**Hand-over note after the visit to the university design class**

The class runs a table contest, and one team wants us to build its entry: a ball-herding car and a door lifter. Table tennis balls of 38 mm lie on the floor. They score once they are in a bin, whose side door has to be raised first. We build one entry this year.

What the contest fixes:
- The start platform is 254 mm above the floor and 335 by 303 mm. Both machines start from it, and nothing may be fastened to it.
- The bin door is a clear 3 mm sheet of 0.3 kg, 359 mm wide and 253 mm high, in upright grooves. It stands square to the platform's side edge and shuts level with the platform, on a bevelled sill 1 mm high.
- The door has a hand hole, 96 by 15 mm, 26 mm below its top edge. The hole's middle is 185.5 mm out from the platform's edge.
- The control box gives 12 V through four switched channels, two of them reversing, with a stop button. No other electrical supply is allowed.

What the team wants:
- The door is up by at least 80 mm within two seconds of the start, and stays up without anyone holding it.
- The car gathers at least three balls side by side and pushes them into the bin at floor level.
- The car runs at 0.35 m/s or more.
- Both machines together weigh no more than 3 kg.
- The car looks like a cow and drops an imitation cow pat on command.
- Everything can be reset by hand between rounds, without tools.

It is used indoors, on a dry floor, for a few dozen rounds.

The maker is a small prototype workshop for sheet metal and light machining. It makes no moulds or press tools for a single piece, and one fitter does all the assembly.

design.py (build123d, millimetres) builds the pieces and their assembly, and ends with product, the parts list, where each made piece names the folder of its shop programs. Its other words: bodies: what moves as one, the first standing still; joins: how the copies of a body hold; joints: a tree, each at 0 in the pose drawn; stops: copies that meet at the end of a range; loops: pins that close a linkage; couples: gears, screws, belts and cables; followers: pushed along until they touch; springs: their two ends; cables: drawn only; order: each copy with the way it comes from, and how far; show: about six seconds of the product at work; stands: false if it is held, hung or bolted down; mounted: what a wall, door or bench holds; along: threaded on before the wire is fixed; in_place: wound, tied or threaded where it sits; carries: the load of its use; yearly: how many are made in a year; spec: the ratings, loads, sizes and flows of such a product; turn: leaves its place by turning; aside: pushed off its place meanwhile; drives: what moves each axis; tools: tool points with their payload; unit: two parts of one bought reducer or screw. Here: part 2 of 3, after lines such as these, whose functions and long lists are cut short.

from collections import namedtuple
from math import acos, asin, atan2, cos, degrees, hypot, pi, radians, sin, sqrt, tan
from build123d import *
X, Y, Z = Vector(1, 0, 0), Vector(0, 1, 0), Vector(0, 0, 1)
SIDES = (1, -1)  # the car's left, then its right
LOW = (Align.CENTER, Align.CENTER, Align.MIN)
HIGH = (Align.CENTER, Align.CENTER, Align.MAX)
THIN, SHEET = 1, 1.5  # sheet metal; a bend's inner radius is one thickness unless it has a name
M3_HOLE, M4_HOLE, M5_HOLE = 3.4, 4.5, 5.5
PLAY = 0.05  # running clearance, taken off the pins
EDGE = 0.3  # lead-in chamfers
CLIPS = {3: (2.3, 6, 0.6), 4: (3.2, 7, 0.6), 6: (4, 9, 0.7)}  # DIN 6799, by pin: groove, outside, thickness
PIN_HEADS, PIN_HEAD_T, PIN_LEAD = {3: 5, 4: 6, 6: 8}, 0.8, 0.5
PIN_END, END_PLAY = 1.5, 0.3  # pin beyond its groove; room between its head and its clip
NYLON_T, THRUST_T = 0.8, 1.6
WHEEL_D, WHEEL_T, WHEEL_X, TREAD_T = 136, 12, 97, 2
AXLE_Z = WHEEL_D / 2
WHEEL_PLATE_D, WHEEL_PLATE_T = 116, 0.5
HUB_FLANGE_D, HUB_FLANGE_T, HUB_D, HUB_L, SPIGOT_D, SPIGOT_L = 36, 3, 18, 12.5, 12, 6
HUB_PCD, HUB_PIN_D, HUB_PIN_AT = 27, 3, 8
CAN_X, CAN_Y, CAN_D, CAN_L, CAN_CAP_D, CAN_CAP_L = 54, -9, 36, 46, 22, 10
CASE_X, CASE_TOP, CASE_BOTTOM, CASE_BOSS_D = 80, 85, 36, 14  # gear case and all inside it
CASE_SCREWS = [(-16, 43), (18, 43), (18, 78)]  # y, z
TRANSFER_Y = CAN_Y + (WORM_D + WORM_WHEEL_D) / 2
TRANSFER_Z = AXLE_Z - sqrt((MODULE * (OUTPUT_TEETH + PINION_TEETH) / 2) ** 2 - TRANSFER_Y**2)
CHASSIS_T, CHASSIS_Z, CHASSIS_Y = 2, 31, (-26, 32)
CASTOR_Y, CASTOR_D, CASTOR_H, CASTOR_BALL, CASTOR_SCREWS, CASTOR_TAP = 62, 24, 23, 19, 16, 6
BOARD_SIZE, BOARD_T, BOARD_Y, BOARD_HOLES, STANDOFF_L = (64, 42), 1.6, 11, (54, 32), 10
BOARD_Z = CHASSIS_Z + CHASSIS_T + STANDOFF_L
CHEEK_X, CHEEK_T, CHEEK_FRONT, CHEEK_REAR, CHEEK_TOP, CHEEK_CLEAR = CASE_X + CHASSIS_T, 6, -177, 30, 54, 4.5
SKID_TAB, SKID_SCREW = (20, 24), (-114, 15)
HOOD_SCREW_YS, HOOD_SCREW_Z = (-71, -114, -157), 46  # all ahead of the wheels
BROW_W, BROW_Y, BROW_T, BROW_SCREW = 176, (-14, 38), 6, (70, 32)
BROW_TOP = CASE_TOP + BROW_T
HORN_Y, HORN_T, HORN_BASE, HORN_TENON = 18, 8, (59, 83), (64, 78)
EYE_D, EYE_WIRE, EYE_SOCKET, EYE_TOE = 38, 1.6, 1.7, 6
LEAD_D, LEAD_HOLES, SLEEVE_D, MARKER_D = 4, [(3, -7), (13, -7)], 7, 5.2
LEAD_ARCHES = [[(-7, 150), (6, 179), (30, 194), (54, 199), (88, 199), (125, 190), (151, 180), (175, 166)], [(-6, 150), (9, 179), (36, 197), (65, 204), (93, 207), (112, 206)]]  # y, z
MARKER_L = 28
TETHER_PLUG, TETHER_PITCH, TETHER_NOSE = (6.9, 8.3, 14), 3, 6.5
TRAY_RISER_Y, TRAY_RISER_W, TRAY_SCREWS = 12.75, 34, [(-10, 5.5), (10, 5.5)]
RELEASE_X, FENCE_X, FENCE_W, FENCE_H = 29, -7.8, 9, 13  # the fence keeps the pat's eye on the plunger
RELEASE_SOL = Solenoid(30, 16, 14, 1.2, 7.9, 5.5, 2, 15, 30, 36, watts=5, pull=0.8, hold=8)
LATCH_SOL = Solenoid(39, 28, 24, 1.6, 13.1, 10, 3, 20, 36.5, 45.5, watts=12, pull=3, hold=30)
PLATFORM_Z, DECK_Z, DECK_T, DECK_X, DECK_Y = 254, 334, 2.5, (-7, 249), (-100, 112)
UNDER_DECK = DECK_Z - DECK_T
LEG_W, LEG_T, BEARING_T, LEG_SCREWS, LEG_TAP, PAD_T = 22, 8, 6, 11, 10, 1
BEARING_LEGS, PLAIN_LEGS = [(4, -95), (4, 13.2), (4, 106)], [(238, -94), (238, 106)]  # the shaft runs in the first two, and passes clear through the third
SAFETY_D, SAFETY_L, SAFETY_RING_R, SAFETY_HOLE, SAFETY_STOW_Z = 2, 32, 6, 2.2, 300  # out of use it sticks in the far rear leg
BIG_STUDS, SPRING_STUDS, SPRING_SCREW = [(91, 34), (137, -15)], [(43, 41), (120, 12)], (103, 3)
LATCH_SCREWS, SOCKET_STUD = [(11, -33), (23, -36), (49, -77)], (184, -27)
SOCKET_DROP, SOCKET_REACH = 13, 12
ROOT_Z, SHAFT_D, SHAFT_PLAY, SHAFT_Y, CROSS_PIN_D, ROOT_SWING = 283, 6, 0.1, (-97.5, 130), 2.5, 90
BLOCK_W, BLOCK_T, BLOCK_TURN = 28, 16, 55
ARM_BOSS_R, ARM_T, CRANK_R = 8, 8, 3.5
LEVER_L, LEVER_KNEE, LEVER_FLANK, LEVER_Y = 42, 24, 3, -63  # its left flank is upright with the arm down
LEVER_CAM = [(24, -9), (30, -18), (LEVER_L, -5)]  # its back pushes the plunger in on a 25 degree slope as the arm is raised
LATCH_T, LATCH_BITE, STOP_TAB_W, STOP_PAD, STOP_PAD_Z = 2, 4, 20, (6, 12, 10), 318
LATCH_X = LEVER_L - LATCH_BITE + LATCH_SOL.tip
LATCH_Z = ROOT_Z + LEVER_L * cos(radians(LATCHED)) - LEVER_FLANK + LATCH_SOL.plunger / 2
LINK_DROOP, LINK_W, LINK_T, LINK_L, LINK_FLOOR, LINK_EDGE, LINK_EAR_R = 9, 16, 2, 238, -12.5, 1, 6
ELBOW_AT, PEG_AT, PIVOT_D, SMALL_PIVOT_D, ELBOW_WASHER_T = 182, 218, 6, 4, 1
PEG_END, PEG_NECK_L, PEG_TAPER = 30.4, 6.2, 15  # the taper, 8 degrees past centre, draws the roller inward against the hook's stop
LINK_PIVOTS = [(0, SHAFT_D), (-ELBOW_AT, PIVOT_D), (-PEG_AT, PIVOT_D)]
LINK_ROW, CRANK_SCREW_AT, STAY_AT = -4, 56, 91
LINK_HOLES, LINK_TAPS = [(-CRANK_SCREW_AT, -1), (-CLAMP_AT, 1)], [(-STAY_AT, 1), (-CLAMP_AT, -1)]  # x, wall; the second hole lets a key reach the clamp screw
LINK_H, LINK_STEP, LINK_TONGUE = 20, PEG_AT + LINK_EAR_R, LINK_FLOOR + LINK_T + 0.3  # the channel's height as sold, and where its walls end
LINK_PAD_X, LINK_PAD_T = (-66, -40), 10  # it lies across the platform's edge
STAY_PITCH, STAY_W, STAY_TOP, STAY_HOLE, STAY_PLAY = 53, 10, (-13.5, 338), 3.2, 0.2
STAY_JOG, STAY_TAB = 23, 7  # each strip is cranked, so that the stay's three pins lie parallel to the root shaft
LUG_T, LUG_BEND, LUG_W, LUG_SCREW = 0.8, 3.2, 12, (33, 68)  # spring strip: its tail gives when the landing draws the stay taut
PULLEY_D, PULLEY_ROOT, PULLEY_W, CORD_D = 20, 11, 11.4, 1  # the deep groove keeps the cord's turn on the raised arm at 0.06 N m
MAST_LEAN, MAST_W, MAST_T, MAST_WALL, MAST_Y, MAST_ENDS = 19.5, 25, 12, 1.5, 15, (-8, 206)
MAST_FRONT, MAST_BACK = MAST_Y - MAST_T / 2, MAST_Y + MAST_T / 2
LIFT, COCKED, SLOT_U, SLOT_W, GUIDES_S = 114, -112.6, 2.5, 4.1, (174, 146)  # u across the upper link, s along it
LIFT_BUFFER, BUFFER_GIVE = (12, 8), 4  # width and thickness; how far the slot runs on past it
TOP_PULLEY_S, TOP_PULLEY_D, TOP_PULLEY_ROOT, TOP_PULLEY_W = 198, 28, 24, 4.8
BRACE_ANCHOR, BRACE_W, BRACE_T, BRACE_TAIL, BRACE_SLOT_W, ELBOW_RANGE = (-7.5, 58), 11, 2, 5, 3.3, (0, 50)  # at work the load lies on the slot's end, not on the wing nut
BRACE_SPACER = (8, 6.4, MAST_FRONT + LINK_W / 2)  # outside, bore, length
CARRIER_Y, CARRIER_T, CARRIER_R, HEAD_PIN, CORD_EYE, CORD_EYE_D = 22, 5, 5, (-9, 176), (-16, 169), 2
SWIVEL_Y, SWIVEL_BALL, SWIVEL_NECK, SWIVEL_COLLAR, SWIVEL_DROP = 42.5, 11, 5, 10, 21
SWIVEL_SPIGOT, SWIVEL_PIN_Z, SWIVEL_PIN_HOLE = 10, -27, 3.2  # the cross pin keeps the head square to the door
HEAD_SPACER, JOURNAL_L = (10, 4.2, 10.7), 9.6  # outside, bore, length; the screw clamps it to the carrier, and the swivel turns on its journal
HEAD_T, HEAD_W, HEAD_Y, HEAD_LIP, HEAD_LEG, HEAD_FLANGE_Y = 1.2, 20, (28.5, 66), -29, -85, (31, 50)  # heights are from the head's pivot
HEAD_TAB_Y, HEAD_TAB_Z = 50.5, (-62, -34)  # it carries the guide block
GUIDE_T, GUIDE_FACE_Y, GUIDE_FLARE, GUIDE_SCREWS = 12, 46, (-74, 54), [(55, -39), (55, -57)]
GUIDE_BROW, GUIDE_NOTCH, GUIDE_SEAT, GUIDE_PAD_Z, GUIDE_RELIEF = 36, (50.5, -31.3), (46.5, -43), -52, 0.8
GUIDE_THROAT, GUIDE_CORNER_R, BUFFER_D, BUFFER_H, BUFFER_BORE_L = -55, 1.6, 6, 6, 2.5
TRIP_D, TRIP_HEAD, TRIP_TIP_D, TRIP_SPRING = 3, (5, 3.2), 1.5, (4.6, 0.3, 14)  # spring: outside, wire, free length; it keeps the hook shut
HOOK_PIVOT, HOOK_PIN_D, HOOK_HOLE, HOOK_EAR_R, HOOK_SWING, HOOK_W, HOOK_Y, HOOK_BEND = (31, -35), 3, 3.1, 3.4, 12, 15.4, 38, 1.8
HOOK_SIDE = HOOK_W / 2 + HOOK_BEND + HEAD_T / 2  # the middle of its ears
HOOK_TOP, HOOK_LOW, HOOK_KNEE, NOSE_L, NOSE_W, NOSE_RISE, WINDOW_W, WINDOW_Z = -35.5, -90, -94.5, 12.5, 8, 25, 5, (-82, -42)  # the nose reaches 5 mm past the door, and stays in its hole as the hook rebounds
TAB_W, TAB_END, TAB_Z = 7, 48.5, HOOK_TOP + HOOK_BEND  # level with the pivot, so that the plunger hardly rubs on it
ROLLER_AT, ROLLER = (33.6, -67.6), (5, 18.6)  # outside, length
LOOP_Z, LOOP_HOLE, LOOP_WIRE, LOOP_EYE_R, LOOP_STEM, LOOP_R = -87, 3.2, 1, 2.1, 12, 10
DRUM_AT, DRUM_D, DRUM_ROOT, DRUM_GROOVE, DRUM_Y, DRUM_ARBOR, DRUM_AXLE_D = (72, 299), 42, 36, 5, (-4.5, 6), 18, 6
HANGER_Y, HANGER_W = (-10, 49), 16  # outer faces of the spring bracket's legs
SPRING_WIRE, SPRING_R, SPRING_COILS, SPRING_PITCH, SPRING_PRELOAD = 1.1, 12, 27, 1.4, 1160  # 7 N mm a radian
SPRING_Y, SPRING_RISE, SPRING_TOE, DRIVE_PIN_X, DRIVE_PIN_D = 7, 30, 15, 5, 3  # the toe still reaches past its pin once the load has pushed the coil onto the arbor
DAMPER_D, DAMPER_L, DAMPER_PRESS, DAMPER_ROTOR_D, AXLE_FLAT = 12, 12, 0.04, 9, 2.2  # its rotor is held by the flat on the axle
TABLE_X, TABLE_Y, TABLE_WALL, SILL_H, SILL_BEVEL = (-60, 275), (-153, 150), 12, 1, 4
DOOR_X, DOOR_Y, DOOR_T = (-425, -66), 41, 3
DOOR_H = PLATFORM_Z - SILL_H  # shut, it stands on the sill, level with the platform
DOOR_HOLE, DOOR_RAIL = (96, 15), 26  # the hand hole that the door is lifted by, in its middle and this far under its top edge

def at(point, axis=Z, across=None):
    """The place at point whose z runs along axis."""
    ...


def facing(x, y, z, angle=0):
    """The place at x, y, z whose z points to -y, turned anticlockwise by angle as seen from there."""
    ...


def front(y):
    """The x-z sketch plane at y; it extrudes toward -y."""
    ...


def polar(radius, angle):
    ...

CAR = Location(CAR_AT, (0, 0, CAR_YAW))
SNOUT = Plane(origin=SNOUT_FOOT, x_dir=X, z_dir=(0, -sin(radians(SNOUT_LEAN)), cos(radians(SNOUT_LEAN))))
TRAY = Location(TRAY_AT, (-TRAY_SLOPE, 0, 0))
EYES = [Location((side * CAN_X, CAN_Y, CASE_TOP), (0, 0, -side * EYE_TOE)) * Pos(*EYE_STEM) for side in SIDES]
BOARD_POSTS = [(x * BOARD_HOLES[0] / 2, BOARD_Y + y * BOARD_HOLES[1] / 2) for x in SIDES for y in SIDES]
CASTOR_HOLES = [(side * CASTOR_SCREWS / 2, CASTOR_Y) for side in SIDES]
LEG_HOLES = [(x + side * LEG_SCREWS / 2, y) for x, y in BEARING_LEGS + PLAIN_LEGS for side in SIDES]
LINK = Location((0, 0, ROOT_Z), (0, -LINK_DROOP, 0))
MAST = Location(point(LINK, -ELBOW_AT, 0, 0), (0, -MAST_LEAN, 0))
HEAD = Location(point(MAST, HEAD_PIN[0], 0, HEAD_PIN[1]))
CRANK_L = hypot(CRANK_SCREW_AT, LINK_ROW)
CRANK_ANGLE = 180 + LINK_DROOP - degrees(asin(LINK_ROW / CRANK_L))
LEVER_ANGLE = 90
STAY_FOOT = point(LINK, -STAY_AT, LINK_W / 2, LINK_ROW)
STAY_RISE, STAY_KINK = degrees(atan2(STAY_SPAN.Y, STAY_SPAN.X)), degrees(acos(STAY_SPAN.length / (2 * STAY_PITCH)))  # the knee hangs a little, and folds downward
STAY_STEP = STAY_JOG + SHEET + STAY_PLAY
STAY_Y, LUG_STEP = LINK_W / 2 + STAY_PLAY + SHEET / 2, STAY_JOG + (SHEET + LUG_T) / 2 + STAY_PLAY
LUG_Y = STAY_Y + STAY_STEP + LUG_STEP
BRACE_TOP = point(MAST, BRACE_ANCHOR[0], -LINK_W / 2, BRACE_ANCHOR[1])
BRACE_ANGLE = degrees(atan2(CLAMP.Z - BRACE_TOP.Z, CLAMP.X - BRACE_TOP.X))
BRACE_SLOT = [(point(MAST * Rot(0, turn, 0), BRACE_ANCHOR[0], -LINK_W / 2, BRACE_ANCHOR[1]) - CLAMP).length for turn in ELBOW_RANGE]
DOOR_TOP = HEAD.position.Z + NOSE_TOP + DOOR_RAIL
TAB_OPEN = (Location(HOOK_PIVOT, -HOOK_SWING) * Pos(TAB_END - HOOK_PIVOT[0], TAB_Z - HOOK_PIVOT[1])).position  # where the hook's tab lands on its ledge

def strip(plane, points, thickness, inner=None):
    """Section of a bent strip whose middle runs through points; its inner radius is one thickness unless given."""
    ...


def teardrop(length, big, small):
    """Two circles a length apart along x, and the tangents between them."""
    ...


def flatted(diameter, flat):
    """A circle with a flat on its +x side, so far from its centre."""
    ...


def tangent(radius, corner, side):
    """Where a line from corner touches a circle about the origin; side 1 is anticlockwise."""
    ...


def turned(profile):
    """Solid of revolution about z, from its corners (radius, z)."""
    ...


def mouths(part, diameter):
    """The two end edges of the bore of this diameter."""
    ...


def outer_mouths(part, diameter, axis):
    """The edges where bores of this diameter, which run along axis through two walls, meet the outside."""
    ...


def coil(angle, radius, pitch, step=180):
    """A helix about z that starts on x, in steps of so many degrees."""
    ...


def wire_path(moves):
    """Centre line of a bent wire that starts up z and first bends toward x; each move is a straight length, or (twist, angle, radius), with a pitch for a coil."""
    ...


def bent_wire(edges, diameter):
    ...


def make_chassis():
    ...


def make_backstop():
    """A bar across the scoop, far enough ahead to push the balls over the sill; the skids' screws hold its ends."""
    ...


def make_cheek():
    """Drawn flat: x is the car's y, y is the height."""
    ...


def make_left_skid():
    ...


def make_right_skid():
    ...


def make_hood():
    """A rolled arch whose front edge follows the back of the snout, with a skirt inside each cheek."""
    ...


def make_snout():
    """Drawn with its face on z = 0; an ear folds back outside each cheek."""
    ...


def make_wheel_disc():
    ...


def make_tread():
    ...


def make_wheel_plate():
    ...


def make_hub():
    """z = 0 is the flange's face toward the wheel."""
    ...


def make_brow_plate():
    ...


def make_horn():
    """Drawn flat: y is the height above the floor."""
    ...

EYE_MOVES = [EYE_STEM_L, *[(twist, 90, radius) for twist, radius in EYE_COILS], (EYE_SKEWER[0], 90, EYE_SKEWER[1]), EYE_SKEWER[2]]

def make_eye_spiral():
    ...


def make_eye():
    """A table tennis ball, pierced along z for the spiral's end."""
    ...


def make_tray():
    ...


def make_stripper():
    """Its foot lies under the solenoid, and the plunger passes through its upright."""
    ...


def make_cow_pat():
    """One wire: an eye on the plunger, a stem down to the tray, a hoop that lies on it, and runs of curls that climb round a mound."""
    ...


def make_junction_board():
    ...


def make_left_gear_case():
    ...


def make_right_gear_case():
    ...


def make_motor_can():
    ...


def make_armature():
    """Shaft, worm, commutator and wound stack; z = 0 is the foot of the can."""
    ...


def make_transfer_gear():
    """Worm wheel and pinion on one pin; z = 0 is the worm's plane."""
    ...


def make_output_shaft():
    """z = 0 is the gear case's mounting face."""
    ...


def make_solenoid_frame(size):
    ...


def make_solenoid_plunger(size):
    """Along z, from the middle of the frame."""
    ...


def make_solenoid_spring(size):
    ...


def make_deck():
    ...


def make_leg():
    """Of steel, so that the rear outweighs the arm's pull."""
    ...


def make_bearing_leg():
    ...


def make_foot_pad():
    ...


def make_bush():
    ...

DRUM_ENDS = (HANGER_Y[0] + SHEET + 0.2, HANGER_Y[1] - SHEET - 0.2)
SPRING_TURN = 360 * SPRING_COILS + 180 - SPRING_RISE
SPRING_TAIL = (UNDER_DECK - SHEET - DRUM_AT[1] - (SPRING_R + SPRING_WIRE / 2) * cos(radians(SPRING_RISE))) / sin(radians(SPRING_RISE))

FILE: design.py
def spring_path():
    """The tail bears under the spring bracket, and the toe on the drum's pin; z is the coil's axis."""
    turns = [Rot(0, 0, 90 + SPRING_RISE) * edge for edge in coil(SPRING_TURN, SPRING_R, SPRING_PITCH, 90)]
    start, end = turns[0] @ 0, turns[-1] @ 1
    return [Edge.make_line(start + polar(SPRING_TAIL, SPRING_RISE), start), *turns, Edge.make_line(end, end + X * SPRING_TOE)]


def make_main_spring():
    return bent_wire(spring_path(), SPRING_WIRE)


# ---- Lifter: root shaft and lower link
BLOCK_Y = BEARING_LEGS[2][1] + BEARING_T / 2 + 0.2 + THRUST_T + BLOCK_T / 2
SHAFT_PINS = [(-LINK_W / 2 - ARM_T / 2, CRANK_ANGLE + 90), (LEVER_Y, LEVER_ANGLE + 90), (BLOCK_Y, BLOCK_TURN + 90)]  # y, direction


def make_root_shaft():
    """Along z, which is the lifter's -y."""
    with BuildPart() as shaft:
        with Locations((0, 0, -SHAFT_Y[1])):
            Cylinder((SHAFT_D - SHAFT_PLAY) / 2, SHAFT_Y[1] - SHAFT_Y[0], align=LOW)
        chamfer(shaft.edges().filter_by(GeomType.CIRCLE), PIN_LEAD)
        with Locations(*[at((0, 0, -y), polar(1, angle)) for y, angle in SHAFT_PINS]):
            Hole(CROSS_PIN_D / 2, SHAFT_D)
    return shaft.part


def pinned_arm(outline):
    with BuildPart() as arm:
        extrude(outline, ARM_T, Z)
        Hole(SHAFT_D / 2)
        chamfer(mouths(arm, SHAFT_D), EDGE)
        with Locations(at((0, 0, ARM_T / 2), Y)):
            Hole(CROSS_PIN_D / 2, 2 * ARM_BOSS_R)
    return arm.part


def make_crank():
    with BuildPart() as crank:
        add(pinned_arm(teardrop(CRANK_L, ARM_BOSS_R, CRANK_R)))
        with Locations((CRANK_L, 0)):
            Hole(M3_HOLE / 2)
    return crank.part


def make_latch_lever():
    knee, tip = (LEVER_KNEE, -LEVER_FLANK), (LEVER_L, -LEVER_FLANK)
    with BuildSketch() as outline:
        with BuildLine():
            ends = tangent(ARM_BOSS_R, knee, 1), tangent(ARM_BOSS_R, LEVER_CAM[0], -1)
            Polyline(ends[1], *LEVER_CAM, tip, knee, ends[0])
            ThreePointArc(ends[0], (-ARM_BOSS_R, 0), ends[1])
        make_face()
        for corner, radius in ((knee, 10), (LEVER_CAM[0], 4), (LEVER_CAM[1], 1.5), (LEVER_CAM[2], 2), (tip, 0.5)):
            fillet(outline.vertices().sort_by_distance(corner)[0], radius)
    return pinned_arm(outline.sketch)


def make_shaft_block():
    """Pinned on first, it is the shaft's shoulder, and its faces show how the shaft's cross holes lie."""
    with BuildPart() as block:
        Box(BLOCK_W, BLOCK_W, BLOCK_T, align=LOW)
        Hole(SHAFT_D / 2)
        chamfer(mouths(block, SHAFT_D), EDGE)
        with Locations(at((0, 0, BLOCK_T / 2), Y)):
            Hole(CROSS_PIN_D / 2, BLOCK_W)
    return block.part


def make_lower_link():
    """A channel along -x from the root, its walls cut down between the pivots; its floor runs on as a tongue."""
    with BuildPart() as link:
        with BuildSketch(Plane.YZ.offset(LINK_EAR_R)):
            with Locations((0, LINK_FLOOR)):
                Rectangle(LINK_W, LINK_H, align=LOW[1:])
            with Locations((0, LINK_FLOOR + LINK_T)):
                Rectangle(LINK_W - 2 * LINK_T, LINK_H, align=LOW[1:], mode=Mode.SUBTRACT)
        extrude(amount=-LINK_L - LINK_EAR_R)
        with BuildSketch(Plane.XZ):
            with Locations((LINK_EAR_R, LINK_FLOOR)):
                Rectangle(LINK_L + LINK_EAR_R, LINK_TONGUE - LINK_FLOOR, align=(Align.MAX, Align.MIN))
                Rectangle(LINK_STEP + LINK_EAR_R, LINK_EDGE - LINK_FLOOR, align=(Align.MAX, Align.MIN))
            for x, diameter in LINK_PIVOTS:
                with Locations((x, 0)):
                    Circle(LINK_EAR_R - 0.5)
                    Circle(diameter / 2, mode=Mode.SUBTRACT)
        extrude(amount=LINK_W, both=True, mode=Mode.INTERSECT)
        chamfer(outer_mouths(link, PIVOT_D, Axis.Y), EDGE)
        for places, diameter in ((LINK_HOLES, M3_HOLE), (LINK_TAPS, 3)):
            with Locations(*[at((x, side * LINK_W / 2, LINK_ROW), Y) for x, side in places]):
                Hole(diameter / 2, 2 * LINK_T)
    return link.part


def make_link_pad():
    """Drawn flat: y is the height above the platform."""
    under = ROOT_Z + LINK_FLOOR / cos(radians(LINK_DROOP)) - PLATFORM_Z
    with BuildPart() as pad:
        with BuildSketch():
            Polygon(*[(x, 0) for x in LINK_PAD_X], *[(x, under + x * tan(radians(LINK_DROOP))) for x in reversed(LINK_PAD_X)], align=None)
        extrude(amount=LINK_PAD_T)
    return pad.part


def make_stay_strip():
    """It turns on a screw at its origin, and its other end is tapped for the next one."""
    with BuildPart() as stay:
        extrude(strip(front(0), [(-STAY_W, 0), (STAY_TAB, 0), (STAY_PITCH - STAY_TAB, -STAY_JOG), (STAY_PITCH + STAY_W, -STAY_JOG)], SHEET), STAY_W / 2, both=True)
        with BuildSketch():
            SlotCenterPoint((STAY_PITCH / 2, 0), (0, 0), STAY_W)
            Circle(STAY_HOLE / 2, mode=Mode.SUBTRACT)
            with Locations((STAY_PITCH, 0)):
                Circle(1.5, mode=Mode.SUBTRACT)
        extrude(amount=2 * STAY_JOG, both=True, mode=Mode.INTERSECT)
    return stay.part


def make_stay_lug():
    """Its tail lies under the deck, at z = 0, and its upright against the deck's edge."""
    top = STAY_TOP[1] - UNDER_DECK
    with BuildPart() as lug:
        section = [(LUG_Y, top + STAY_W / 2), (LUG_Y, -LUG_T / 2), (LUG_SCREW[1] + LUG_W / 2, -LUG_T / 2)]
        extrude(strip(Plane.YZ.offset(DECK_X[0]), section, LUG_T, LUG_BEND), 2 * (DECK_X[0] - STAY_TOP[0]), -X)
        fillet(lug.edges().filter_by(Axis.Y).group_by(Axis.Z)[-1], 4)
        with BuildSketch():
            SlotCenterPoint(((STAY_TOP[0] + LUG_SCREW[0]) / 2, LUG_SCREW[1]), LUG_SCREW, LUG_W)
            with Locations(LUG_SCREW):
                Circle(M3_HOLE / 2, mode=Mode.SUBTRACT)
        extrude(amount=-LUG_T)
        with Locations(facing(STAY_TOP[0], LUG_Y, top)):
            Hole(STAY_HOLE / 2, LUG_T)
    return lug.part


RED_PULLEY = (PULLEY_D, PULLEY_ROOT, PULLEY_W, PULLEY_W - 4.6)  # outside, root, width, groove
TOP_PULLEY = (TOP_PULLEY_D, TOP_PULLEY_ROOT, TOP_PULLEY_W, 2)


def pulley(outside, root, width, groove, bore):
    with BuildPart() as wheel:
        Cylinder(outside / 2, width)
        with BuildSketch():
            Circle(outside / 2)
            Circle(root / 2, mode=Mode.SUBTRACT)
        extrude(amount=groove / 2, both=True, mode=Mode.SUBTRACT)
        Hole(bore / 2)
        chamfer(mouths(wheel, bore), EDGE)
    return wheel.part


def make_link_pulley():
    return pulley(*RED_PULLEY, PIVOT_D)


def make_mast_pulley():
    return pulley(*TOP_PULLEY, SMALL_PIVOT_D)


def make_hook_roller():
    with BuildPart() as roller:
        Cylinder(ROLLER[0] / 2, ROLLER[1])
        Hole(HOOK_PIN_D / 2)
        chamfer(mouths(roller, HOOK_PIN_D), EDGE)
    return roller.part


# Pins: diameter, length from the head to the groove, length beyond the groove
PIVOT_PIN = (PIVOT_D, LINK_W / 2 + MAST_BACK + END_PLAY, PIN_END)
BRACE_PIN = (PIVOT_D, LINK_W / 2 + MAST_BACK + BRACE_T + END_PLAY, PIN_END)  # its thin head passes under the carrier
BRACE_PIN_CROWN = 0.6  # a chamfer on that head, by which the carrier pushes the pin home
PULLEY_PIN = (SMALL_PIVOT_D, MAST_W + TOP_PULLEY_W + END_PLAY, PIN_END)
TRIP_PEG = (PIVOT_D, LINK_W + END_PLAY, PEG_END - LINK_W / 2 - END_PLAY - CLIPS[PIVOT_D][2] - 0.05)
HOOK_PIN = (HOOK_PIN_D, HEAD_W + 4 * HEAD_T + END_PLAY, PIN_END)
ROLLER_PIN = (HOOK_PIN_D, 2 * HOOK_SIDE + HEAD_T + END_PLAY, PIN_END)
DRUM_AXLE = (DRUM_AXLE_D, HANGER_Y[1] - HANGER_Y[0] + END_PLAY, PIN_END)
AXLE_FLAT_FROM = DRUM_ENDS[1] - DAMPER_L - 1 - HANGER_Y[0]
PEG_NECK_D = PIVOT_D - PLAY - 2 * (PEG_NECK_L - EDGE) * tan(radians(PEG_TAPER))


def clip_groove(diameter, grip):
    return grip, grip + CLIPS[diameter][2] + 0.05


def headed_pin(diameter, grip, tail, lead=PIN_LEAD):
    """Along z, from the underside of its head."""
    start, end = clip_groove(diameter, grip)
    with BuildPart() as pin:
        Cylinder((diameter - PLAY) / 2, end + tail, align=LOW)
        chamfer(pin.edges().sort_by(Axis.Z)[-1], lead)
        Cylinder(PIN_HEADS[diameter] / 2, PIN_HEAD_T, align=HIGH)
        with BuildSketch(Plane.XY.offset(start)):
            Circle(diameter)
            Circle(CLIPS[diameter][0] / 2, mode=Mode.SUBTRACT)
        extrude(amount=end - start, mode=Mode.SUBTRACT)
    return pin.part


def make_pivot_pin():
    return headed_pin(*PIVOT_PIN)


def make_brace_pin():
    with BuildPart() as pin:
        add(headed_pin(*BRACE_PIN))
        chamfer(pin.edges().sort_by(Axis.Z)[0], BRACE_PIN_CROWN)
    return pin.part


def make_pulley_pin():
    return headed_pin(*PULLEY_PIN)


def make_trip_peg():
    """The outer link pulley's pin, with a tapered neck at the end of its tail."""
    end = PEG_END + LINK_W / 2
    with BuildPart() as peg:
        add(headed_pin(*TRIP_PEG, lead=EDGE))
        with BuildSketch(Plane.XZ):
            Polygon((PEG_NECK_D / 2, end - PEG_NECK_L), (PIVOT_D, end - PEG_NECK_L), (PIVOT_D, end - EDGE), ((PIVOT_D - PLAY) / 2, end - EDGE), align=None)
        revolve(axis=Axis.Z, mode=Mode.SUBTRACT)
    return peg.part


def make_hook_pin():
    return headed_pin(*HOOK_PIN)


def make_roller_pin():
    return headed_pin(*ROLLER_PIN)


def make_drum_axle():
    with BuildPart() as axle:
        add(headed_pin(*DRUM_AXLE))
        with Locations((AXLE_FLAT, 0, AXLE_FLAT_FROM)):
            Box(DRUM_AXLE_D, DRUM_AXLE_D, DRUM_AXLE[1], align=(Align.MIN, Align.CENTER, Align.MIN), mode=Mode.SUBTRACT)
    return axle.part


# ---- Lifter: upper link and head
SLOT_S = (GUIDES_S[1] - LIFT + 0.05, GUIDES_S[0] + BUFFER_GIVE)  # centres of the slot's ends
SAFETY_S = GUIDES_S[0] + COCKED + SMALL_PIVOT_D / 2 + SAFETY_D
LIFT_BUFFER_S = (GUIDES_S[0] + (SMALL_PIVOT_D - PLAY) / 2, TOP_PULLEY_S - SMALL_PIVOT_D / 2)  # from the guide screw to the pulley's pin


def make_upper_link():
    """A box tube along z from the elbow."""
    with BuildPart() as mast:
        with BuildSketch(Plane.XY.offset(MAST_ENDS[0])):
            Rectangle(MAST_W, MAST_T)
            Rectangle(MAST_W - 2 * MAST_WALL, MAST_T - 2 * MAST_WALL, mode=Mode.SUBTRACT)
        extrude(amount=MAST_ENDS[1] - MAST_ENDS[0])
        with BuildSketch(Plane.XZ):
            Circle(PIVOT_D / 2)
            with Locations(BRACE_ANCHOR):
                Circle(PIVOT_D / 2)
            SlotCenterPoint((SLOT_U, sum(SLOT_S) / 2), (SLOT_U, SLOT_S[1]), SLOT_W)
        extrude(amount=MAST_T, both=True, mode=Mode.SUBTRACT)
        with Locations(at((0, 0, TOP_PULLEY_S), X)):
            Hole(SMALL_PIVOT_D / 2, MAST_W)
        with Locations(at((0, 0, SAFETY_S), X)):
            Hole(SAFETY_HOLE / 2, MAST_W)
        chamfer(outer_mouths(mast, PIVOT_D, Axis.Y) + outer_mouths(mast, SMALL_PIVOT_D, Axis.X), EDGE)
    return mast.part


def make_lift_buffer():
    """Drawn flat in the upper link's u and s."""
    with BuildPart() as buffer:
        with BuildSketch():
            with Locations((SLOT_U, sum(LIFT_BUFFER_S) / 2)):
                RectangleRounded(LIFT_BUFFER[0], LIFT_BUFFER_S[1] - LIFT_BUFFER_S[0], 1)
        extrude(amount=LIFT_BUFFER[1])
    return buffer.part


def make_brace():
    """Its slot's ends stop the clamp screw at both ends of the elbow's range."""
    with BuildPart() as brace:
        with BuildSketch():
            SlotCenterPoint(((BRACE_SLOT[0] + BRACE_TAIL) / 2, 0), (0, 0), BRACE_W)
            Circle(PIVOT_D / 2, mode=Mode.SUBTRACT)
            SlotCenterPoint((sum(BRACE_SLOT) / 2, 0), (BRACE_SLOT[0] - 0.15, 0), BRACE_SLOT_W, mode=Mode.SUBTRACT)
        extrude(amount=BRACE_T)
        chamfer(mouths(brace, PIVOT_D), EDGE)
    return brace.part


def make_brace_spacer():
    return make_sleeve(*BRACE_SPACER)


CARRIER_TAPS = [(SLOT_U, s) for s in GUIDES_S]


def make_carrier():
    """Drawn flat in the upper link's u and s; its narrow stem passes the brace's pin."""
    with BuildPart() as carrier:
        with BuildSketch():
            Polygon((SLOT_U, CORD_EYE[1]), CARRIER_TAPS[0], HEAD_PIN, CORD_EYE, align=None)
            offset(amount=CARRIER_R)
            SlotCenterPoint((SLOT_U, (GUIDES_S[1] + CORD_EYE[1]) / 2), CARRIER_TAPS[1], 2 * CARRIER_R)
            with Locations(*CARRIER_TAPS):
                Circle(1.5, mode=Mode.SUBTRACT)
            with Locations(HEAD_PIN):
                Circle(2, mode=Mode.SUBTRACT)
            with Locations(CORD_EYE):
                Circle(CORD_EYE_D / 2, mode=Mode.SUBTRACT)
        extrude(amount=CARRIER_T)
    return carrier.part


SPACER_PROFILE = [((PIVOT_D - PLAY) / 2 - EDGE, HEAD_SPACER[2] + JOURNAL_L), ((PIVOT_D - PLAY) / 2, HEAD_SPACER[2] + JOURNAL_L - EDGE), ((PIVOT_D - PLAY) / 2, HEAD_SPACER[2]),
                  (HEAD_SPACER[0] / 2, HEAD_SPACER[2]), (HEAD_SPACER[0] / 2, 0)]


def make_head_spacer():
    return turned([*SPACER_PROFILE, (HEAD_SPACER[1] / 2, 0), (HEAD_SPACER[1] / 2, HEAD_SPACER[2] + JOURNAL_L)])


SWIVEL_COLLAR_H, SWIVEL_MOUTH = 9, sqrt(SWIVEL_BALL**2 - PIVOT_D**2) / 2


def make_swivel():
    """A ball eye on a collar; its spigot is the pilot of bracket and guide block, and is cross-drilled in the same jig as the eye."""
    with BuildPart() as swivel:
        Sphere(SWIVEL_BALL / 2)
        Cylinder(SWIVEL_NECK / 2, SWIVEL_DROP, align=HIGH)
        with Locations((0, 0, -SWIVEL_DROP)):
            Cylinder(SWIVEL_COLLAR / 2, SWIVEL_COLLAR_H, align=LOW)
            Cylinder((PIVOT_D - PLAY) / 2, SWIVEL_SPIGOT, align=HIGH)
        chamfer(swivel.edges().sort_by(Axis.Z)[0], PIN_LEAD)
        with Locations(at((0, 0, 0), Y)):
            Hole(PIVOT_D / 2, SWIVEL_BALL)
        with Locations(facing(0, -EDGE - SWIVEL_MOUTH, 0)):  # lead-in
            Cone(PIVOT_D / 2 - EDGE, PIVOT_D / 2 + 2 * EDGE, 3 * EDGE, align=HIGH, mode=Mode.SUBTRACT)
        with Locations(at((0, 0, SWIVEL_PIN_Z), X)):
            Hole(CROSS_PIN_D / 2, PIVOT_D)
    return swivel.part


def make_head_bracket():
    top, side, tab = -SWIVEL_DROP - HEAD_T / 2, HEAD_W / 2 + 1.5 * HEAD_T, (GUIDE_T + HEAD_T) / 2
    with BuildPart() as bracket:
        extrude(strip(Plane.YZ, [(HEAD_Y[0], HEAD_LIP), (HEAD_Y[0], top), (HEAD_Y[1], top), (HEAD_Y[1], HEAD_LEG)], HEAD_T), HEAD_W / 2, both=True)
        fillet(bracket.edges().filter_by(Axis.Y).group_by(Axis.Z)[0], 2)
        with BuildSketch(front(HEAD_Y[1])):  # the tab is folded out of the leg, between two reliefs
            with Locations((GUIDE_T / 2 - 2 * HEAD_T, sum(HEAD_TAB_Z) / 2)):
                Rectangle(HEAD_W, HEAD_TAB_Z[1] - HEAD_TAB_Z[0] + 2 * SHEET, align=(Align.MIN, Align.CENTER))
        extrude(amount=HEAD_T, both=True, mode=Mode.SUBTRACT)
        extrude(strip(Plane.XY.offset(HEAD_TAB_Z[0]), [(0, HEAD_Y[1]), (tab, HEAD_Y[1]), (tab, HEAD_TAB_Y)], HEAD_T), HEAD_TAB_Z[1] - HEAD_TAB_Z[0], Z)
        extrude(strip(front(HEAD_FLANGE_Y[0]), [(-side, HEAD_LIP), (-side, top), (side, top), (side, HEAD_LIP)], HEAD_T), HEAD_FLANGE_Y[1] - HEAD_FLANGE_Y[0], Y)
        with BuildSketch(Plane.YZ.offset(side), Plane.YZ.offset(-side)):  # an ear under each flange
            with Locations(HOOK_PIVOT):
                Circle(HOOK_EAR_R)
                corners = [(y - HOOK_PIVOT[0], HEAD_LIP - HOOK_PIVOT[1]) for y in HEAD_FLANGE_Y]
                Polygon(tangent(HOOK_EAR_R, corners[1], -1), corners[1], corners[0], tangent(HOOK_EAR_R, corners[0], 1), align=None)
        extrude(amount=HEAD_T / 2, both=True)
        with Locations((0, SWIVEL_Y, top)):
            Hole(PIVOT_D / 2 + 0.05, HEAD_T)
        with Locations(*[at((tab, *screw), X) for screw in GUIDE_SCREWS]):
            Hole(M3_HOLE / 2, HEAD_T)
        with Locations(at((0, SWIVEL_Y, SWIVEL_PIN_Z), X)):  # a drift reaches the swivel's pin here
            Hole(SWIVEL_PIN_HOLE / 2, HEAD_W)
        with Locations(at((0, *HOOK_PIVOT), X)):
            Hole(HOOK_PIN_D / 2, HEAD_W)
        chamfer(outer_mouths(bracket, HOOK_PIN_D, Axis.X), EDGE)
    return bracket.part


GUIDE_TOP, GUIDE_FRONT, GUIDE_BACK = -SWIVEL_DROP - HEAD_T, HOOK_Y + HEAD_T / 2, HEAD_Y[1] - 1.5 * HEAD_T


def make_guide_block():
    """Drawn flat: x is the lifter's y, y is the height. Its flared face leads the door's top edge to the plunger in its throat.
    The open hook's tab lies on the ledge in its notch, and the shut hook's web on the pad at the foot of its front."""
    notch = [GUIDE_NOTCH, (GUIDE_NOTCH[0], TAB_OPEN.Y), (GUIDE_SEAT[0], TAB_OPEN.Y), GUIDE_SEAT]
    with BuildPart() as block:
        with BuildSketch() as outline:
            Polygon((GUIDE_BROW, GUIDE_TOP), (GUIDE_BROW, GUIDE_NOTCH[1]), *notch, (GUIDE_FRONT + GUIDE_RELIEF, GUIDE_SEAT[1]), (GUIDE_FRONT + GUIDE_RELIEF, GUIDE_PAD_Z + 2),
                    (GUIDE_FRONT, GUIDE_PAD_Z), (GUIDE_FRONT, GUIDE_THROAT), (GUIDE_FACE_Y, GUIDE_THROAT), (GUIDE_FACE_Y, GUIDE_FLARE[0]), (GUIDE_FLARE[1], HEAD_LEG),
                    (GUIDE_BACK, HEAD_LEG), (GUIDE_BACK, GUIDE_TOP), align=None)
            fillet([outline.vertices().sort_by_distance(notch[k])[0] for k in (0, 1, 3)], GUIDE_CORNER_R)
            with Locations((GUIDE_FACE_Y, GUIDE_THROAT - GUIDE_CORNER_R)):
                Circle(GUIDE_CORNER_R, mode=Mode.SUBTRACT)
            with Locations(*GUIDE_SCREWS):
                Circle(M3_HOLE / 2, mode=Mode.SUBTRACT)
            with Locations((SWIVEL_Y, SWIVEL_PIN_Z)):
                Circle(CROSS_PIN_D / 2, mode=Mode.SUBTRACT)
        extrude(amount=GUIDE_T / 2, both=True)
        with Locations(at((SWIVEL_Y, GUIDE_TOP, 0), Y)):
            CounterSinkHole(PIVOT_D / 2, PIVOT_D / 2 + EDGE, GUIDE_TOP - GUIDE_NOTCH[1], 90)
        with Locations(at((SWIVEL_Y, GUIDE_SEAT[1], 0), Y)):
            Cylinder(TRIP_D / 2, GUIDE_SEAT[1] - GUIDE_THROAT, align=HIGH, mode=Mode.SUBTRACT)
    return block.part


TRIP_L = TAB_Z - GUIDE_THROAT + BUFFER_BORE_L
TRIP_PROFILE = [((TRIP_D - 2 * PLAY) / 2 - EDGE, -TRIP_L), ((TRIP_D - 2 * PLAY) / 2, EDGE - TRIP_L), ((TRIP_D - 2 * PLAY) / 2, -TRIP_HEAD[1]), (TRIP_HEAD[0] / 2, -TRIP_HEAD[1]),
                (TRIP_HEAD[0] / 2, -TRIP_HEAD[1] / 4), (TRIP_TIP_D / 2, 0)]


def make_trip_plunger():
    """Hangs from z = 0, where its coned head bears under the hook's tab."""
    return turned([(0, -TRIP_L), *TRIP_PROFILE, (0, 0)])


def make_hook():
    """Two prongs that join at the nose. Each carries an ear for the pivot and one for the roller, and a tab reaches back over the plunger."""
    flanges = [(HOOK_TOP - 6, HOOK_TOP, HOOK_PIVOT[0]), (ROLLER_AT[1] - HOOK_EAR_R, ROLLER_AT[1] + HOOK_EAR_R, ROLLER_AT[0])]  # lower edge, upper edge, reach
    with BuildPart() as hook:
        extrude(strip(Plane.YZ, [(HOOK_Y, HOOK_LOW + 2), (HOOK_Y, HOOK_KNEE), Vector(HOOK_Y, HOOK_KNEE) + polar(NOSE_L, NOSE_RISE)], HEAD_T, HOOK_BEND), NOSE_W / 2, both=True)
        fillet([e for e in hook.edges().sort_by(Axis.Y) if abs(e.length - HEAD_T) < 0.01][-2:], 2.5)
        extrude(strip(Plane.YZ, [(HOOK_Y, HOOK_TOP - 2), (HOOK_Y, TAB_Z + HEAD_T / 2), (TAB_END, TAB_Z + HEAD_T / 2)], HEAD_T, HOOK_BEND), TAB_W / 2, both=True)
        with BuildSketch(front(HOOK_Y)):
            with Locations((0, (HOOK_TOP + HOOK_LOW) / 2)):
                Rectangle(HOOK_W, HOOK_TOP - HOOK_LOW)
            with Locations((0, sum(WINDOW_Z) / 2)):
                SlotOverall(WINDOW_Z[1] - WINDOW_Z[0], WINDOW_W, rotation=90, mode=Mode.SUBTRACT)
        extrude(amount=HEAD_T / 2, both=True)
        for lower, upper, reach in flanges:
            section = [(-HOOK_SIDE, reach), (-HOOK_SIDE, HOOK_Y), (HOOK_SIDE, HOOK_Y), (HOOK_SIDE, reach)]
            extrude(strip(Plane.XY.offset(lower), section, HEAD_T, HOOK_BEND), upper - lower, Z)
        with BuildSketch(Plane.YZ.offset(HOOK_SIDE), Plane.YZ.offset(-HOOK_SIDE)):
            with Locations(HOOK_PIVOT):
                SlotCenterPoint((0, (HOOK_EAR_R - 6.5) / 2), (0, 0), 2 * HOOK_EAR_R)
            with BuildLine():
                round_end = CenterArc(ROLLER_AT, HOOK_EAR_R, 90, 180)
                Line(round_end @ 1, round_end @ 0)
            make_face()
        extrude(amount=HEAD_T / 2, both=True)
        with Locations(at((0, *HOOK_PIVOT), X), at((0, *ROLLER_AT), X)):
            Hole(HOOK_HOLE / 2, HOOK_W)
        chamfer(outer_mouths(hook, HOOK_HOLE, Axis.X), EDGE)
        with Locations(facing(0, HOOK_Y, LOOP_Z)):
            Hole(LOOP_HOLE / 2, HEAD_T)
    return hook.part


LOOP_MOVES = [(0, 270, LOOP_EYE_R), LOOP_STEM, (180, 320, LOOP_R)]


def make_cocking_loop():
    return bent_wire(wire_path(LOOP_MOVES), LOOP_WIRE)

# ---- Contest table
def make_contest_table():
    """The corner under the start platform, with the door's two grooved guides and the bevelled sill that it shuts on."""
    width, depth, middle = TABLE_X[1] - TABLE_X[0], TABLE_Y[1] - TABLE_Y[0], DOOR_Y + DOOR_T / 2
    opening = DOOR_X[1] - DOOR_X[0] - 12
    with BuildPart() as table:
        with BuildSketch():
            with Locations((sum(TABLE_X) / 2, sum(TABLE_Y) / 2)):
                Rectangle(width, depth)
                Rectangle(width - 2 * TABLE_WALL, depth - 2 * TABLE_WALL, mode=Mode.SUBTRACT)
        extrude(amount=PLATFORM_Z - TABLE_WALL)
        with Locations((TABLE_X[0], middle, 0)):
            Box(TABLE_X[0] - DOOR_X[0] + 6, TABLE_WALL, PLATFORM_Z, align=(Align.MAX, Align.CENTER, Align.MIN))
        with Locations((sum(DOOR_X) / 2, middle, 0)):
            Box(opening, TABLE_WALL, PLATFORM_Z, align=LOW, mode=Mode.SUBTRACT)
        with Locations((sum(DOOR_X) / 2, middle, SILL_H)):
            Box(DOOR_X[1] - DOOR_X[0] + 0.6, DOOR_T + 0.6, PLATFORM_Z, align=LOW, mode=Mode.SUBTRACT)
        with BuildSketch(Plane.YZ.offset(sum(DOOR_X) / 2)):
            with Locations((middle, 0)):
                Trapezoid(TABLE_WALL, SILL_H, degrees(atan2(SILL_H, SILL_BEVEL)), align=LOW[1:])
        extrude(amount=opening / 2, both=True)
    return table.part


def make_platform():
    with BuildPart() as platform:
        Box(TABLE_X[1] - TABLE_X[0], TABLE_Y[1] - TABLE_Y[0], TABLE_WALL, align=HIGH)
    return platform.part


def make_door():
    """Hangs from z = 0."""
    with BuildPart() as door:
        with BuildSketch(Plane.XZ):
            with Locations((DOOR_X[0], 0)):
                Rectangle(DOOR_X[1] - DOOR_X[0], DOOR_H, align=(Align.MIN, Align.MAX))
            with Locations((sum(DOOR_X) / 2, -DOOR_RAIL - DOOR_HOLE[1] / 2)):
                RectangleRounded(*DOOR_HOLE, 4, mode=Mode.SUBTRACT)
        extrude(amount=-DOOR_T)
    return door.part


# ---- Standard parts
def make_sleeve(outside, bore, length):
    with BuildPart() as sleeve:
        Cylinder(outside / 2, length, align=LOW)
        Hole(bore / 2)
    return sleeve.part


def make_screw(thread, length, cap=False):
    """ISO 7380 button head, or ISO 4762 cap head."""
    head, height, key = ({5: (8.5, 5, 4)} if cap else {3: (5.7, 1.65, 2), 4: (7.6, 2.2, 2.5)})[thread]
    with BuildPart() as screw:
        Cylinder(head / 2, height, align=LOW)
        fillet(screw.edges().sort_by(Axis.Z)[-1], 0.1 * thread if cap else 0.8 * height)
        Cylinder(thread / 2, length, align=HIGH)
        chamfer(screw.edges().sort_by(Axis.Z)[0], 0.12 * thread)
        with BuildSketch(Plane.XY.offset(height)):
            RegularPolygon(key / 2, 6, major_radius=False)
        extrude(amount=-0.6 * height, mode=Mode.SUBTRACT)
    return screw.part


SHOULDER_THREAD = 4.5


def make_shoulder_screw(length):
    """4 mm shoulder on an M3 thread, which points to -z from z = 0."""
    with BuildPart() as screw:
        Cylinder(1.5, SHOULDER_THREAD, align=HIGH)
        Cylinder((SMALL_PIVOT_D - PLAY) / 2, length, align=LOW)
        with Locations((0, 0, length)):
            Cylinder(3.5, 3, align=LOW)
        chamfer(screw.edges().sort_by(Axis.Z)[-1], EDGE)
        with BuildSketch(Plane.XY.offset(length + 3)):
            RegularPolygon(1, 6, major_radius=False)
        extrude(amount=-1.5, mode=Mode.SUBTRACT)
    return screw.part


def make_nut(thread, flats, height):
    with BuildPart() as nut:
        with BuildSketch():
            RegularPolygon(flats / 2, 6, major_radius=False)
            Circle(thread / 2, mode=Mode.SUBTRACT)
        extrude(amount=height)
    return nut.part


def make_lock_nut():
    """ISO 10511 M3."""
    with BuildPart() as nut:
        add(make_nut(3, 5.5, 2.4))
        add(make_sleeve(5.2, 3, 4))
    return nut.part


def make_wing_nut():
    """DIN 315 M3."""
    with BuildPart() as nut:
        Cone(3, 2.4, 3.9, align=LOW)
        with BuildSketch(Plane.XZ):
            Polygon((2.4, 1.4), (4, 1.4), (7.5, 5.9), (7.5, 6.9), (6.6, 7.8), (5.1, 7.8), (2, 3.9), align=None)
            mirror(about=Plane.YZ)
        extrude(amount=0.6, both=True)
        Hole(1.5)
    return nut.part


def make_wood_screw():
    return turned([(0, 0), (3, 0), (1.5, -1.5), (1.5, -8.4), (0.1, -12), (0, -12)])


def make_spring_pin(diameter, length):
    """ISO 8752, about its middle."""
    with BuildPart() as pin:
        Cylinder(diameter / 2, length)
        chamfer(pin.edges().filter_by(GeomType.CIRCLE), diameter / 12)
        Hole(0.3 * diameter)
        Box(0.12 * diameter, diameter, length, align=(Align.CENTER, Align.MAX, Align.CENTER), mode=Mode.SUBTRACT)
    return pin.part


def make_clip(pin):
    """DIN 6799 E-clip, open toward +x."""
    groove, outside, thickness = CLIPS[pin]
    with BuildPart() as clip:
        with BuildSketch():
            Circle(outside / 2)
            Circle(groove / 2, mode=Mode.SUBTRACT)
            Rectangle(outside, 0.85 * groove, align=(Align.MIN, Align.CENTER), mode=Mode.SUBTRACT)
        extrude(amount=thickness)
    return clip.part


def make_lead_sleeve():
    return turned([(LEAD_D / 2, -BROW_T), (SLEEVE_D / 2, -BROW_T), (SLEEVE_D / 2, 0), (4.5, 0), (4.5, 2), (3.4, 2), (2.7, 16), (LEAD_D / 2, 16)])


def make_cable_tie():
    """Drawn tight round a lead, its tail cut off."""
    with BuildPart() as tie:
        Cylinder(LEAD_D / 2 + 1, 2.5)
        with Locations((0, LEAD_D / 2, 0)):
            Box(4.5, 4, 4.5, align=(Align.CENTER, Align.MIN, Align.CENTER))
        Hole(LEAD_D / 2)
    return tie.part


def make_door_buffer():
    """A rubber cap, open at z = 0; its bore is drawn as stretched over the plunger."""
    bore, rim = (TRIP_D - 2 * PLAY) / 2, BUFFER_D / 2
    return turned([(0, BUFFER_BORE_L), (bore, BUFFER_BORE_L), (bore, 0), (rim, 0), (rim, BUFFER_H - EDGE), (rim - EDGE, BUFFER_H), (0, BUFFER_H)])


def make_damper_case():
    with BuildPart() as case:
        add(make_sleeve(DAMPER_D + DAMPER_PRESS, DAMPER_ROTOR_D + PLAY, DAMPER_L))
        chamfer(mouths(case, DAMPER_D + DAMPER_PRESS), EDGE)
    return case.part


def make_damper_rotor():
    with BuildPart() as rotor:
        Cylinder(DAMPER_ROTOR_D / 2, DAMPER_L, align=LOW)
        extrude(flatted(DRUM_AXLE_D, AXLE_FLAT + PLAY / 2), DAMPER_L, Z, mode=Mode.SUBTRACT)
    return rotor.part


CASTOR_CENTRE = CASTOR_BALL / 2 - CASTOR_H


def make_castor_cup():
    """Hangs from z = 0; its lip holds the ball in."""
    with BuildPart() as cup:
        Cylinder(CASTOR_D / 2, CASTOR_H - CASTOR_BALL / 4, align=HIGH)
        chamfer(cup.edges().sort_by(Axis.Z)[0], 2)
        with Locations((0, 0, CASTOR_CENTRE)):
            Sphere(CASTOR_BALL / 2 + PLAY, mode=Mode.SUBTRACT)
        with GridLocations(CASTOR_SCREWS, 0, 2, 1):
            Cylinder(1.5, CASTOR_TAP, align=HIGH, mode=Mode.SUBTRACT)
    return cup.part


def make_castor_ball():
    with BuildPart() as ball:
        Sphere(CASTOR_BALL / 2)
    return ball.part


def make_tether_plug():
    """The lead enters on z = 0. One of the four towers is bevelled as a key, and a latch reaches over them."""
    width, height, length = TETHER_PLUG
    with BuildPart() as plug:
        Box(width, height, length - TETHER_NOSE, align=LOW)
        with BuildSketch() as towers:
            with GridLocations(TETHER_PITCH, TETHER_PITCH, 2, 2):
                Rectangle(TETHER_PITCH - 0.5, TETHER_PITCH - 0.5)
            chamfer(towers.vertices().sort_by_distance((width, -height))[0], 0.8)
        extrude(amount=length)
        with BuildSketch(Plane.YZ):
            Polygon(*[(height / 2 + y, z) for y, z in ((0, 4), (1, 4), (1, 1), (2, 1), (2, 12), (1, 12), (0, 10), (1, 10), (1, 6), (0, 6))], align=None)
        extrude(amount=TETHER_PITCH / 2, both=True)
    return plug.part


def make_socket():
    """Panel socket for a 5.5 x 2.1 barrel plug."""
    return turned([(0, -13), (3.25, -13), (3.25, -8), (4, -8), (4, 0), (5, 0), (5, 2), (2.8, 2), (2.8, -7), (1, -7), (1, 1), (0, 1)])


# ---- Places
MESH = Vector(0, TRANSFER_Y, TRANSFER_Z - AXLE_Z)  # from the output shaft to the transfer gear
AXLES = [CAR * at((side * WHEEL_X, 0, AXLE_Z), X * side, MESH) for side in SIDES]
HUBS = [axle * Pos(0, 0, -WHEEL_PLATE_T) for axle in AXLES]
CANS = [CAR * Pos(side * CAN_X, CAN_Y, CASE_TOP) for side in SIDES]
TRANSFERS = [CAR * at((side * CAN_X, TRANSFER_Y, TRANSFER_Z), X * side, -MESH) for side in SIDES]
SKEWER = wire_path(EYE_MOVES)[-1]
MARKERS = [CAR * at((x, *arch[-3]), Vector(0, *arch[-2]) - Vector(0, *arch[-3])) for (x, _), arch in zip(LEAD_HOLES, LEAD_ARCHES)]
LEAD_ENDS = [CAR * at((x, *arch[-1]), Vector(0, *arch[-1]) - Vector(0, *arch[-2])) for (x, _), arch in zip(LEAD_HOLES, LEAD_ARCHES)]
SOLENOIDS = {  # size, place, and the sheet that it is screwed to
    "Release": (RELEASE_SOL, CAR * TRAY * Pos(RELEASE_X, 0, THIN) * Rot(0, 0, 180), SHEET + THIN),
    "Latch": (LATCH_SOL, at((LATCH_X, LEVER_Y - LATCH_SOL.axis, LATCH_Z), Y, -X), LATCH_T),
}
PLUNGERS = {name: place * at((0, 0, size.axis), X) for name, (size, place, _) in SOLENOIDS.items()}
SOLENOID_SCREWS = {name: [place * at((side * size.holes / 2, 0, -sheet), -Z) for side in SIDES] for name, (size, place, sheet) in SOLENOIDS.items()}
SIDE_SCREWS = [(side, y, HOOD_SCREW_Z) for y in HOOD_SCREW_YS for side in SIDES] + [(side, *SKID_SCREW) for side in SIDES]
CHEEK_FACE = CHEEK_X + CHEEK_T
DRUM = at((DRUM_AT[0], 0, DRUM_AT[1]), Y, X)
SPRING = facing(DRUM_AT[0], SPRING_Y + SPRING_PITCH * SPRING_TURN / 360, DRUM_AT[1])
SOCKET = at((SOCKET_STUD[0] + SOCKET_REACH, SOCKET_STUD[1], UNDER_DECK - SOCKET_DROP), X)
STAYS = [facing(STAY_FOOT.X, STAY_Y, STAY_FOOT.Z, STAY_RISE - STAY_KINK)]
STAYS.append(STAYS[0] * Pos(STAY_PITCH, 0, -STAY_STEP) * Rot(0, 0, 2 * STAY_KINK))
STAY_PINS = [*STAYS, STAYS[1] * Pos(STAY_PITCH, 0, -LUG_STEP)]  # each in the middle of what turns on it
STAY_STACKS = [(SHEET, LINK_T), (SHEET, SHEET), (LUG_T, SHEET)]  # at each pin: what turns on it, and what it is tapped into
BRACKET_SCREWS = {SPRING_SCREW: SHEET, **dict.fromkeys(LATCH_SCREWS, LATCH_T), LUG_SCREW: LUG_T}  # and the sheet that each one holds under the deck
BLOCK = facing(0, BLOCK_Y + BLOCK_T / 2, ROOT_Z, BLOCK_TURN)
BRACE = facing(*BRACE_TOP, BRACE_ANGLE)
LOOP = HEAD * at((0, HOOK_Y - (HEAD_T + LOOP_WIRE) / 2, LOOP_Z), -X, Z) * Pos(-LOOP_EYE_R, 0, 0)
TRIP = HEAD * Pos(0, SWIVEL_Y, 0)
CASTOR = CAR * Pos(0, CASTOR_Y, CHASSIS_Z)
DAMPER = DRUM * Pos(0, 0, DRUM_ENDS[1] - DAMPER_L) * Rot(0, 0, -90)
SAFETY = at((PLAIN_LEGS[1][0], PLAIN_LEGS[1][1] + LEG_T / 2 - SAFETY_L, SAFETY_STOW_Z), Y, Z)
PINS = {  # where each pin's head bears
    "elbow": (LINK * at((-ELBOW_AT, -LINK_W / 2, 0), Y, Z), PIVOT_PIN),
    "peg": (LINK * at((-PEG_AT, -LINK_W / 2, 0), Y, -Z), TRIP_PEG),
    "brace": (MAST * at((BRACE_ANCHOR[0], MAST_BACK, BRACE_ANCHOR[1]), -Y, X), BRACE_PIN),
    "pulley": (MAST * at((MAST_W / 2, MAST_Y, TOP_PULLEY_S), -X, -Z), PULLEY_PIN),
    "hook": (HEAD * at((-HEAD_W / 2 - 2 * HEAD_T, *HOOK_PIVOT), X, Z), HOOK_PIN),
    "roller": (HEAD * at((-HOOK_SIDE - HEAD_T / 2, *ROLLER_AT), X, Y), ROLLER_PIN),
    "drum": (DRUM * Pos(0, 0, HANGER_Y[0]) * Rot(0, 0, -90), DRUM_AXLE),
}


def clips(*names):
    """Places of the E-clips on these pins."""
    return [place * Pos(0, 0, grip) for place, (_, grip, _) in map(PINS.get, names)]


if __name__ == "__main__":
    cheek, horn, disc, tread, plate, hub = make_cheek(), make_horn(), make_wheel_disc(), make_tread(), make_wheel_plate(), make_hub()
    can, armature, transfer, output = make_motor_can(), make_armature(), make_transfer_gear(), make_output_shaft()
    spiral, eye, link_pulley, lock_nut, tie = make_eye_spiral(), make_eye(), make_link_pulley(), make_lock_nut(), make_cable_tie()
    leg, bearing_leg, pad, bush, stay = make_leg(), make_bearing_leg(), make_foot_pad(), make_bush(), make_stay_strip()
    m3 = {length: make_screw(3, length) for length in (4, 5, 6, 8, 10, 12, 14, 16)}
    m4 = {length: make_screw(4, length) for length in (10, 16, 25)}
    m3_nut, m5_nut, m5_screw, standoff = make_nut(3, 5.5, 2.4), make_nut(5, 8, 4.7), make_screw(5, 10, cap=True), make_nut(3, 5.5, STANDOFF_L)
    wood_screw, sleeve, guide_screw = make_wood_screw(), make_lead_sleeve(), make_shoulder_screw(14)
    hub_pin, cross_pin, nylon = make_spring_pin(HUB_PIN_D, 16), make_spring_pin(CROSS_PIN_D, 16), make_sleeve(9, 4.3, NYLON_T)
    clip, marker, tether_plug = {pin: make_clip(pin) for pin in CLIPS}, make_sleeve(MARKER_D, LEAD_D, MARKER_L), make_tether_plug()

    assembly = Compound(children=[
        make_contest_table(),  # Contest table-1
        Pos(sum(TABLE_X) / 2, sum(TABLE_Y) / 2, PLATFORM_Z) * make_platform(),  # Start platform-1
        Pos(0, DOOR_Y, DOOR_TOP) * make_door(),  # Bin door-1

        CAR * make_chassis(),  # Chassis-1
        CAR * make_backstop(),  # Backstop-1
        CASTOR * make_castor_cup(),  # Castor cup-1
        CASTOR * Pos(0, 0, CASTOR_CENTRE) * make_castor_ball(),  # Castor ball-1
        *[CAR * Pos(x, y, CHASSIS_Z + CHASSIS_T) * m3[6] for x, y in CASTOR_HOLES],  # Castor screw
        *[CAR * Pos(x, y, CHASSIS_Z + CHASSIS_T) * standoff for x, y in BOARD_POSTS],  # Standoff
        *[CAR * at((x, y, CHASSIS_Z), -Z) * m3[6] for x, y in BOARD_POSTS],  # Standoff screw
        CAR * Pos(0, BOARD_Y, BOARD_Z) * make_junction_board(),  # Junction board-1
        *[CAR * Pos(x, y, BOARD_Z + BOARD_T) * m3[6] for x, y in BOARD_POSTS],  # Board screw
        CAR * make_left_gear_case(),  # Left gear case-1
        CAR * make_right_gear_case(),  # Right gear case-1
        *[place * can for place in CANS],  # Motor can
        *[place * armature for place in CANS],  # Armature
        *[place * transfer for place in TRANSFERS],  # Transfer gear
        *[axle * Pos(0, 0, CASE_X - WHEEL_X) * output for axle in AXLES],  # Output shaft
        *[CAR * at((side * CHEEK_X, *CASE_SCREWS[2]), X * side) * m4[10] for side in SIDES],  # Motor screw
        *[CAR * at((x, 0, 0), X, Y) * cheek for x in (CHEEK_X, -CHEEK_FACE)],  # Cheek
        *[CAR * at((side * CHEEK_FACE, y, z), X * side) * m4[16] for y, z in CASE_SCREWS[:2] for side in SIDES],  # Cheek screw
        CAR * make_left_skid(),  # Left skid-1
        CAR * make_right_skid(),  # Right skid-1
        CAR * make_hood(),  # Hood-1
        CAR * Location(SNOUT) * make_snout(),  # Snout-1
        *[CAR * at((side * (CHEEK_FACE + THIN * (y == HOOD_SCREW_YS[-1])), y, z), X * side) * m3[14] for side, y, z in SIDE_SCREWS],  # Shell screw
        *[CAR * at((side * (CHEEK_X - (THIN if z == HOOD_SCREW_Z else 2 * SHEET)), y, z), -X * side) * lock_nut for side, y, z in SIDE_SCREWS],  # Shell nut
        CAR * Pos(0, 0, CASE_TOP) * make_brow_plate(),  # Brow plate-1
        *[CAR * Pos(side * BROW_SCREW[0], BROW_SCREW[1], BROW_TOP) * m3[12] for side in SIDES],  # Brow screw
        *[CAR * at((0, HORN_Y + HORN_T * (side > 0), 0), -Y * side, X * side) * horn for side in SIDES],  # Horn
        *[CAR * place * spiral for place in EYES],  # Eye spiral
        *[CAR * place * at(SKEWER @ 1, SKEWER % 1) * Pos(0, 0, -EYE_D / 2 - 0.6) * eye for place in EYES],  # Eye
        *[CAR * Pos(x, y, BROW_TOP) * sleeve for x, y in LEAD_HOLES],  # Lead sleeve
        *[CAR * Pos(x, y, CASE_TOP - 2.25) * tie for x, y in LEAD_HOLES],  # Cable tie
        MARKERS[0] * marker,  # Blue marker-1
        MARKERS[1] * marker,  # Yellow marker-1
        *[place * tether_plug for place in LEAD_ENDS],  # Tether plug
        CAR * make_tray(),  # Tray-1
        *[CAR * Pos(x, y, BROW_TOP + SHEET) * m3[12] for x, y in TRAY_SCREWS],  # Tray screw
        *[CAR * at((x, y, CASE_TOP), -Z) * lock_nut for x, y in TRAY_SCREWS],  # Tray nut
        CAR * TRAY * make_stripper(),  # Stripper-1
        CAR * TRAY * make_cow_pat(),  # Cow pat-1
        *[axle * disc for axle in AXLES],  # Wheel disc
        *[axle * tread for axle in AXLES],  # Tread
        *[place * plate for place in HUBS],  # Wheel plate
        *[place * hub for place in HUBS],  # Hub
        *[place * at(polar(HUB_PCD / 2, 120 * k) - Z * HUB_FLANGE_T, -Z) * wood_screw for place in HUBS for k in range(3)],  # Wheel screw
        *[place * at((0, 0, -HUB_PIN_AT), Y) * hub_pin for place in HUBS],  # Hub pin

        SOLENOIDS["Release"][1] * make_solenoid_frame(RELEASE_SOL),  # Release solenoid-1
        PLUNGERS["Release"] * make_solenoid_plunger(RELEASE_SOL),  # Release plunger-1
        PLUNGERS["Release"] * Pos(0, 0, RELEASE_SOL.length / 2) * make_solenoid_spring(RELEASE_SOL),  # Release spring-1
        *[place * m3[4] for place in SOLENOID_SCREWS["Release"]],  # Release screw
        SOLENOIDS["Latch"][1] * make_solenoid_frame(LATCH_SOL),  # Latch solenoid-1
        PLUNGERS["Latch"] * make_solenoid_plunger(LATCH_SOL),  # Latch plunger-1
        PLUNGERS["Latch"] * Pos(0, 0, LATCH_SOL.length / 2) * make_solenoid_spring(LATCH_SOL),  # Latch spring-1
        *[place * m3[4] for place in SOLENOID_SCREWS["Latch"]],  # Latch screw

        Pos(0, 0, UNDER_DECK) * make_deck(),  # Deck-1
        *[Pos(x, y, UNDER_DECK) * bearing_leg for x, y in BEARING_LEGS],  # Bearing leg
        *[Pos(x, y, UNDER_DECK) * leg for x, y in PLAIN_LEGS],  # Leg
        *[Pos(x, y, PLATFORM_Z) * pad for x, y in BEARING_LEGS + PLAIN_LEGS],  # Foot pad
        *[Pos(x, y, DECK_Z) * m3[10] for x, y in LEG_HOLES],  # Leg screw
